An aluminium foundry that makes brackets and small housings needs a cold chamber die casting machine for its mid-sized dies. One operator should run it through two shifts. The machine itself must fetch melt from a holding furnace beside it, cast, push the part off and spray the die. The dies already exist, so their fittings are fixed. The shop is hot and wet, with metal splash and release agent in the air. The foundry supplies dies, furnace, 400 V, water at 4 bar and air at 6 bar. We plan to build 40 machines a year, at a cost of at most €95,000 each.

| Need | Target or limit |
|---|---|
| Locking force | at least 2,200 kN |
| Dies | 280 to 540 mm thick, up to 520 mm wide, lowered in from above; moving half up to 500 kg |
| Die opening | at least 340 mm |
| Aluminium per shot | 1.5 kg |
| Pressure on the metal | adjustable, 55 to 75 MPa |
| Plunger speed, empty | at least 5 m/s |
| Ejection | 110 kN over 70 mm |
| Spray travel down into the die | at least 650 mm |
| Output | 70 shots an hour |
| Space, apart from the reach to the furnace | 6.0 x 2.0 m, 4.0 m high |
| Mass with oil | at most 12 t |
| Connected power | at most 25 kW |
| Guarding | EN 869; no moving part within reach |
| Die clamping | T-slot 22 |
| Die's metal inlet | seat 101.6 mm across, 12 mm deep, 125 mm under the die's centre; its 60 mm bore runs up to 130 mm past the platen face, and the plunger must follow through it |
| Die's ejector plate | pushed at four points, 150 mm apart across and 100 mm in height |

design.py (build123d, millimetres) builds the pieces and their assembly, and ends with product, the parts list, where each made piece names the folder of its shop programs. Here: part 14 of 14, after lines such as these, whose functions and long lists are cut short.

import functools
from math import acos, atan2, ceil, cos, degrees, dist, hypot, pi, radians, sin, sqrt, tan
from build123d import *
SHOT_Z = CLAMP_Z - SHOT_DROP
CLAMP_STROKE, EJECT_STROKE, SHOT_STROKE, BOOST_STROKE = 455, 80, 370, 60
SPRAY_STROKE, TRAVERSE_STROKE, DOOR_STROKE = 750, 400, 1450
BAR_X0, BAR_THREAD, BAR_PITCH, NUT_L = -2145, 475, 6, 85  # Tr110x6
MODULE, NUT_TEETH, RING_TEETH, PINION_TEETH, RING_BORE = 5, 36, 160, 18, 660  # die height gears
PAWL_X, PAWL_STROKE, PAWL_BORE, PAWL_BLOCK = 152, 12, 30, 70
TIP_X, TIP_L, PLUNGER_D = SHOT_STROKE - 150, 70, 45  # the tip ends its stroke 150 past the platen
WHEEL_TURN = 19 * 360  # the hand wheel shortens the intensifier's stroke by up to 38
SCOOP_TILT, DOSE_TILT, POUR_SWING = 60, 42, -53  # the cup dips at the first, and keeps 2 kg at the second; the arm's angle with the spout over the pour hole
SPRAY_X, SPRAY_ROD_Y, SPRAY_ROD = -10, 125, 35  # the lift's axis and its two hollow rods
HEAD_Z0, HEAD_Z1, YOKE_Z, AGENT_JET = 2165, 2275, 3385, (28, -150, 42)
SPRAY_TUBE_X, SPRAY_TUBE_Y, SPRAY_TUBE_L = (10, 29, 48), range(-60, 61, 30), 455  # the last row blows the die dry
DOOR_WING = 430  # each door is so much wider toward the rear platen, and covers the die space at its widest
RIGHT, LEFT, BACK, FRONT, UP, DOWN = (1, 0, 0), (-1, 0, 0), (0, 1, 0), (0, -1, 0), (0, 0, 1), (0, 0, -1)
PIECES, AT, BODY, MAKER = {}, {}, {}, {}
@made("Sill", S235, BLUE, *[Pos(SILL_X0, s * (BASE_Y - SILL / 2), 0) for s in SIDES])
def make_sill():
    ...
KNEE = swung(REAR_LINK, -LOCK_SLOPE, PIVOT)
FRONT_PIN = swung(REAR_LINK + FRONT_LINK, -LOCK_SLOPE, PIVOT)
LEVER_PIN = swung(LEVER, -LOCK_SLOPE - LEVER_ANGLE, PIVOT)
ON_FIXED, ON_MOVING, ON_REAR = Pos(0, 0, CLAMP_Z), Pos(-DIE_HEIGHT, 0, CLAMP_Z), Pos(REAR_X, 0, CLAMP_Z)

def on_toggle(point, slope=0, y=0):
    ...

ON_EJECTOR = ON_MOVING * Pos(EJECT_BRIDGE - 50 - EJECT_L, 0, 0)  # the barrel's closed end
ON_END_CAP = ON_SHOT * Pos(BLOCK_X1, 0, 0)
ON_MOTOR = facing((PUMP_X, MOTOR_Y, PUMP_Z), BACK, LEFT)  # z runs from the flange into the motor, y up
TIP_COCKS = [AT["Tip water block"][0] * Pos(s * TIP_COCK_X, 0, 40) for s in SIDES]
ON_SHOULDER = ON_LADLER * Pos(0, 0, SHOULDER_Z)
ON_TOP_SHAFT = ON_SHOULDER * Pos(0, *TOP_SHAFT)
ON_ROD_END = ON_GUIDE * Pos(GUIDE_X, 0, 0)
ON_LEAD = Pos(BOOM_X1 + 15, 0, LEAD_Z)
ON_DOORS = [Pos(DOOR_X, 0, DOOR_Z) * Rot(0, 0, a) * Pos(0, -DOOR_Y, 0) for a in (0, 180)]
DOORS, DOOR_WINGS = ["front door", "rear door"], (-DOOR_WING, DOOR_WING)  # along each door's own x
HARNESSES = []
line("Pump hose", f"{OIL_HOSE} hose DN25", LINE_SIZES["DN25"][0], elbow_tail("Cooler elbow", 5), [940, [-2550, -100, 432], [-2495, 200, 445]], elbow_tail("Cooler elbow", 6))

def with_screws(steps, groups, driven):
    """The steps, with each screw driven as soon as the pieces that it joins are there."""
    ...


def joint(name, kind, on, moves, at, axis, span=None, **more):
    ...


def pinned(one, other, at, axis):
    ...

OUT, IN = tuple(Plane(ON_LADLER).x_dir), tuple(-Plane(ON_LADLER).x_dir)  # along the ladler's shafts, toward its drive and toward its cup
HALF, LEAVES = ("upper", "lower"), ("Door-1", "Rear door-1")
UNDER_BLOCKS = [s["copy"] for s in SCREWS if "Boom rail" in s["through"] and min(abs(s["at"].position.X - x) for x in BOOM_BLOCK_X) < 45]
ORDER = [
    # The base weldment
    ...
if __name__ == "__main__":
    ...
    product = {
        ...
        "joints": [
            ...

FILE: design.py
            joint("platen", "slide", "rear platen", "moving platen", ON_MOVING, RIGHT),
            *[j for k, half in enumerate(HALF) for j in (
                joint(f"{half} pivot", "hinge", "rear platen", f"{half} rear link", AT["Rear link"][k], BACK),
                joint(f"{half} knee", "hinge", f"{half} rear link", f"{half} front links", on_toggle(KNEE)[k], BACK),
                joint(f"{half} short link", "hinge", "crosshead", f"{half} short link", AT["Short link"][k], BACK))],
            joint("pawl", "slide", "rear platen", "pawl", AT["Pawl"][0], FRONT, (0, PAWL_STROKE)),
            joint("ejector", "slide", "moving platen", "ejector", ON_EJECTOR, RIGHT, (0, EJECT_STROKE)),
            joint("shot", "slide", "frame", "plunger", AT["Shot piston"][0], LEFT, (0, SHOT_STROKE)),
            joint("intensifier", "slide", "frame", "intensifier", AT["Intensifier piston"][0], LEFT, (0, BOOST_STROKE)),
            joint("hand wheel", "screw", "frame", "hand wheel", ON_END_CAP, LEFT, (0, WHEEL_TURN), pitch=2, after={"intensifier": BOOST_STROKE, "lock lever": WHEEL_TURN}),
            joint("lock lever", "screw", "hand wheel", "lock lever", ON_END_CAP, RIGHT, (0, WHEEL_TURN), pitch=2),
            joint("pump", "hinge", "frame", "pump rotor", ON_MOTOR, BACK),
            joint("ladle arm", "hinge", "frame", "ladle arm", ON_SHOULDER, OUT, (-60, 85)),
            joint("top shaft", "hinge", "frame", "top shaft", ON_TOP_SHAFT, OUT),
            joint("elbow", "hinge", "ladle arm", "forearm", AT["Elbow bush"][0], OUT),
            joint("slider", "slide", "forearm", "guide bar", AT["Slider"][0], UP),
            joint("cup tilt", "hinge", "frame", "tilt shaft", ON_SHOULDER, OUT, (-80, SCOOP_TILT)),
            joint("tilt rod", "hinge", "tilt shaft", "tilt rod", AT["Tilt rod"][0], OUT),
            joint("elbow crank", "hinge", "forearm", "elbow crank", AT["Elbow crank"][0], OUT),
            joint("wrist", "hinge", "forearm", "cup", AT["Tilt bush"][2], OUT),
            joint("traverse", "slide", "frame", "boom", ON_LEAD, LEFT, (0, TRAVERSE_STROKE)),
            joint("lead screw", "hinge", "boom", "lead screw", ON_LEAD, LEFT),
            joint("spray lift", "slide", "boom", "spray head", AT["Lift cylinder"][0], DOWN, (0, SPRAY_STROKE), after={"traverse": TRAVERSE_STROKE}),
            *[joint(door, "slide", "frame", door, at, LEFT, (0, DOOR_STROKE - DOOR_WING)) for door, at in zip(DOORS, ON_DOORS)],
            joint("cabinet door", "hinge", "frame", "cabinet door", AT["Hinge pin"][0], UP, (0, 106), holds_by="hand", after={"cabinet latch": 90}),
            joint("cabinet latch", "hinge", "cabinet door", "cabinet latch", AT["Cabinet lock"][0], FRONT, holds_by=["Cabinet lock-1", "Lock handle-1"]),
        ],
        "loops": [
            *[loop for k, half in enumerate(HALF) for loop in (
                pinned(f"{half} short link", f"{half} rear link", on_toggle(LEVER_PIN)[k], BACK), pinned(f"{half} front links", "moving platen", on_toggle(FRONT_PIN)[k], BACK))],
            {**pinned("guide bar", "frame", ON_ROD_END, OUT), "type": "ball"}, pinned("tilt rod", "elbow crank", AT["Crank pin"][1] * Pos(15, 0, 0), OUT),
        ],
        "couples": [
            *[{"follows": f"nut {k}", "drive": "die height", "ratio": 360 / BAR_PITCH, "between": [f"Gear nut-{k}", f"Tie bar-{k}"]} for k in (1, 2, 3, 4)],
            {"follows": "ring gear", "drive": "nut 1", "ratio": -NUT_TEETH / RING_TEETH, "between": ["Ring gear-1", "Gear nut-1"]},
            {"follows": "pinion", "drive": "ring gear", "ratio": -RING_TEETH / PINION_TEETH, "between": ["Pinion-1", "Ring gear-1"]},
            {"follows": "top shaft", "drive": "ladle arm", "between": ["Top shaft-1", "Arm sprocket-1"], "belt": "Arm chain-1"},
            {"follows": "wrist", "drive": "elbow crank", "between": ["Wrist sprocket-1", "Elbow sprocket-1"], "belt": "Wrist chain-1"},
            {"follows": "lead screw", "drive": "traverse", "ratio": 90, "between": ["Lead screw-1", "Lead nut-1"]},
        ],
        "stops": [
            {"joint": "clamp", "at": 0, "between": ["Clamp piston-1", "Clamp head-1"]}, {"joint": "clamp", "at": -CLAMP_STROKE, "between": ["Clamp piston-1", "Clamp cap-1"]},
            {"joint": "ejector", "at": 0, "between": ["Ejector piston-1", "Ejector cap-1"]}, {"joint": "ejector", "at": EJECT_STROKE, "between": ["Ejector piston-1", "Ejector bridge-1"]},
            {"joint": "shot", "at": 0, "between": ["Shot piston-1", "Shot head-1"]}, {"joint": "shot", "at": SHOT_STROKE, "between": ["Shot piston-1", "Shot cylinder-1"]},
            {"joint": "hand wheel", "at": 0, "between": ["Stroke screw-1", "Intensifier cap-1"]},
            *[{"joint": "traverse", "at": at, "between": [f"Door buffer-{k}", "Saddle-1"]} for k, at in enumerate((0, TRAVERSE_STROKE), 5)],
            *[{"joint": door, "at": at, "between": [LEAVES[k], f"Door buffer-{2 * k + 1 + end}"]} for k, door in enumerate(DOORS) for end, at in enumerate((0, DOOR_STROKE - DOOR_WING))],
        ],
        "drives": [  # cylinders at 140 bar of oil or 5 bar of air
            {"joint": "clamp", "by": ["Clamp barrel-1", "Clamp piston-1"], "rated": 110000, "peak": 110000, "speed": 170, "brake": False},
            {"joint": "die height", "by": ["Height motor-1", "Height motor shaft-1"], "rated": 30000, "peak": 60000, "speed": 1, "brake": True},
            {"joint": "pawl", "by": ["Pawl cylinder-1", "Pawl cylinder rod-1"], "rated": 30, "peak": 310, "speed": 200, "brake": False},
            {"joint": "ejector", "by": ["Ejector barrel-1", "Ejector piston-1"], "rated": 133000, "peak": 133000, "speed": 140, "brake": False},
            {"joint": "shot", "by": ["Shot cylinder-1", "Shot piston-1"], "rated": 133000, "peak": 261000, "speed": 6000, "brake": False},
            {"joint": "intensifier", "by": ["Shot manifold-1", "Intensifier piston-1"], "rated": 215000, "peak": 215000, "speed": 1000, "brake": False},
            {"joint": "pump", "by": ["Pump motor-1", "Pump motor shaft-1"], "rated": 120, "peak": 300, "speed": 8820, "brake": False},
            {"joint": "ladle arm", "by": ["Arm motor-1", "Worm wheel hub-1"], "rated": 350, "peak": 600, "speed": 30, "brake": True},
            {"joint": "cup tilt", "by": ["Cup motor-1", "Worm wheel hub-2"], "rated": 110, "peak": 190, "speed": 100, "brake": True},
            {"joint": "traverse", "by": ["Traverse motor-1", "Lead screw-1"], "rated": 600, "peak": 1000, "speed": 20, "brake": False},
            {"joint": "spray lift", "by": ["Lift cylinder-1", "Lift piston-1"], "rated": 820, "peak": 980, "speed": 500, "brake": True},
        ],
        "tools": [
            {"on": "Moving platen-1", "at": list(ON_MOVING.position), "payload_kg": 600},
            {"on": "Plunger tip-1", "at": [TIP_X, 0, SHOT_Z], "payload_kg": 2},
            {"on": "Ladle cup-1", "at": list((AT["Ladle cup"][0] * Pos(0, 0, -70)).position), "payload_kg": 2.75},
            {"on": "Spray head-1", "at": [SPRAY_X, 0, HEAD_Z0], "payload_kg": 1},
        ],
        "tolerances": {"together": [["Fixed platen", "C-frame"]]},
        "harnesses": HARNESSES,
        "order": with_screws(ORDER, {}, set(UNDER_BLOCKS))[0],
        "show": [
            {"move": {"ladle arm": 85, "cup tilt": SCOOP_TILT}, "seconds": 0.6}, {"move": {"ladle arm": 85, "cup tilt": DOSE_TILT}, "seconds": 0.2}, {"move": {"ladle arm": 70, "cup tilt": DOSE_TILT}, "seconds": 0.2},
            {"move": {"ladle arm": POUR_SWING, "cup tilt": 0}, "seconds": 0.7}, {"move": {"ladle arm": POUR_SWING, "cup tilt": -80}, "seconds": 0.5},
            {"move": {"ladle arm": POUR_SWING, "cup tilt": 0}, "seconds": 0.3}, {"move": {"ladle arm": 0, "cup tilt": 0}, "seconds": 0.5},
            {"move": {"shot": 230}, "seconds": 0.3}, {"move": {"intensifier": 30, "shot": 255}, "seconds": 0.2},
            {"move": {"clamp": -CLAMP_STROKE, "shot": SHOT_STROKE}, "seconds": 0.9}, {"move": {"pawl": PAWL_STROKE, "ejector": EJECT_STROKE}, "seconds": 0.3},
            {"move": {"front door": 700, "rear door": 700}, "seconds": 0.5}, {"move": {"front door": 0, "rear door": 0}, "seconds": 0.5}, {"move": {"traverse": TRAVERSE_STROKE}, "seconds": 0.3},
            {"move": {"spray lift": SPRAY_STROKE, "shot": 0, "intensifier": 0}, "seconds": 0.6}, {"move": {"spray lift": 0}, "seconds": 0.5},
            {"move": {"traverse": 0}, "seconds": 0.3}, {"move": {"pawl": 0, "ejector": 0, "die height": 60}, "seconds": 0.3},
            {"move": {"die height": 0}, "seconds": 0.3}, {"move": {"clamp": 0}, "seconds": 0.7},
        ],
        "fills": [{"in": "Tank tub-1", "of": "mineral oil", "litres": 370}],
        "stands": False,
        "mounted": ["Sill-1", "Sill-2"],  # anchored to the floor
        "spec": {
            "grams": 10170000,
            "size": [5380, 1785, 3480], "volts": 400, "watts": 21000,
            "work": [
                {"drive": "clamp", "by": "fluid", "out": "platen", "travel": 380, "newtons": 2450000, "rated": 110000},  # the locking force, as the toggle straightens
                {"drive": "shot", "by": "fluid", "out": "shot", "travel": SHOT_STROKE, "newtons": 260000, "rated": 261000},
                {"drive": "ejector", "by": "fluid", "out": "ejector", "travel": EJECT_STROKE, "newtons": 123500, "rated": 133000},
            ],
            "loads": [
                {"in": "Clamp barrel-1", "bar": 140}, {"in": "Ejector barrel-1", "bar": 140}, {"in": "Shot cylinder-1", "bar": 275}, {"in": "Pressure main-1", "bar": 140},
            ],
            "flows": [
                {"of": "water", "bar": 4, "in": list(AT["Water fitting"][1].position), "out": list(AT["Water fitting"][0].position), "bore": 2.5},  # through the plunger's tip
                *[{"of": "water", "bar": 4, "in": list((at * Pos(0, 28, -18)).position), "out": list((at * Pos(0, 0, -8)).position), "bore": 5} for at in TIP_COCKS],  # from the mains to its cocks
                {"of": "air", "bar": 5, "in": list(AT["Hose elbow"][0].position), "out": list((AT["Spray tube"][0] * Pos(0, 0, 60 - SPRAY_TUBE_L)).position), "bore": 5},
                {"of": "air", "bar": 5, "in": list(AT["Hose elbow"][-1].position), "out": list((AT["Spray tube"][-1] * Pos(0, 0, 60 - SPRAY_TUBE_L)).position), "bore": 5},  # blow air
            ],
            "mates": [["Fixed platen-1", "T-slot 22"], ["Moving platen-1", "T-slot 22"]],
        },
    }
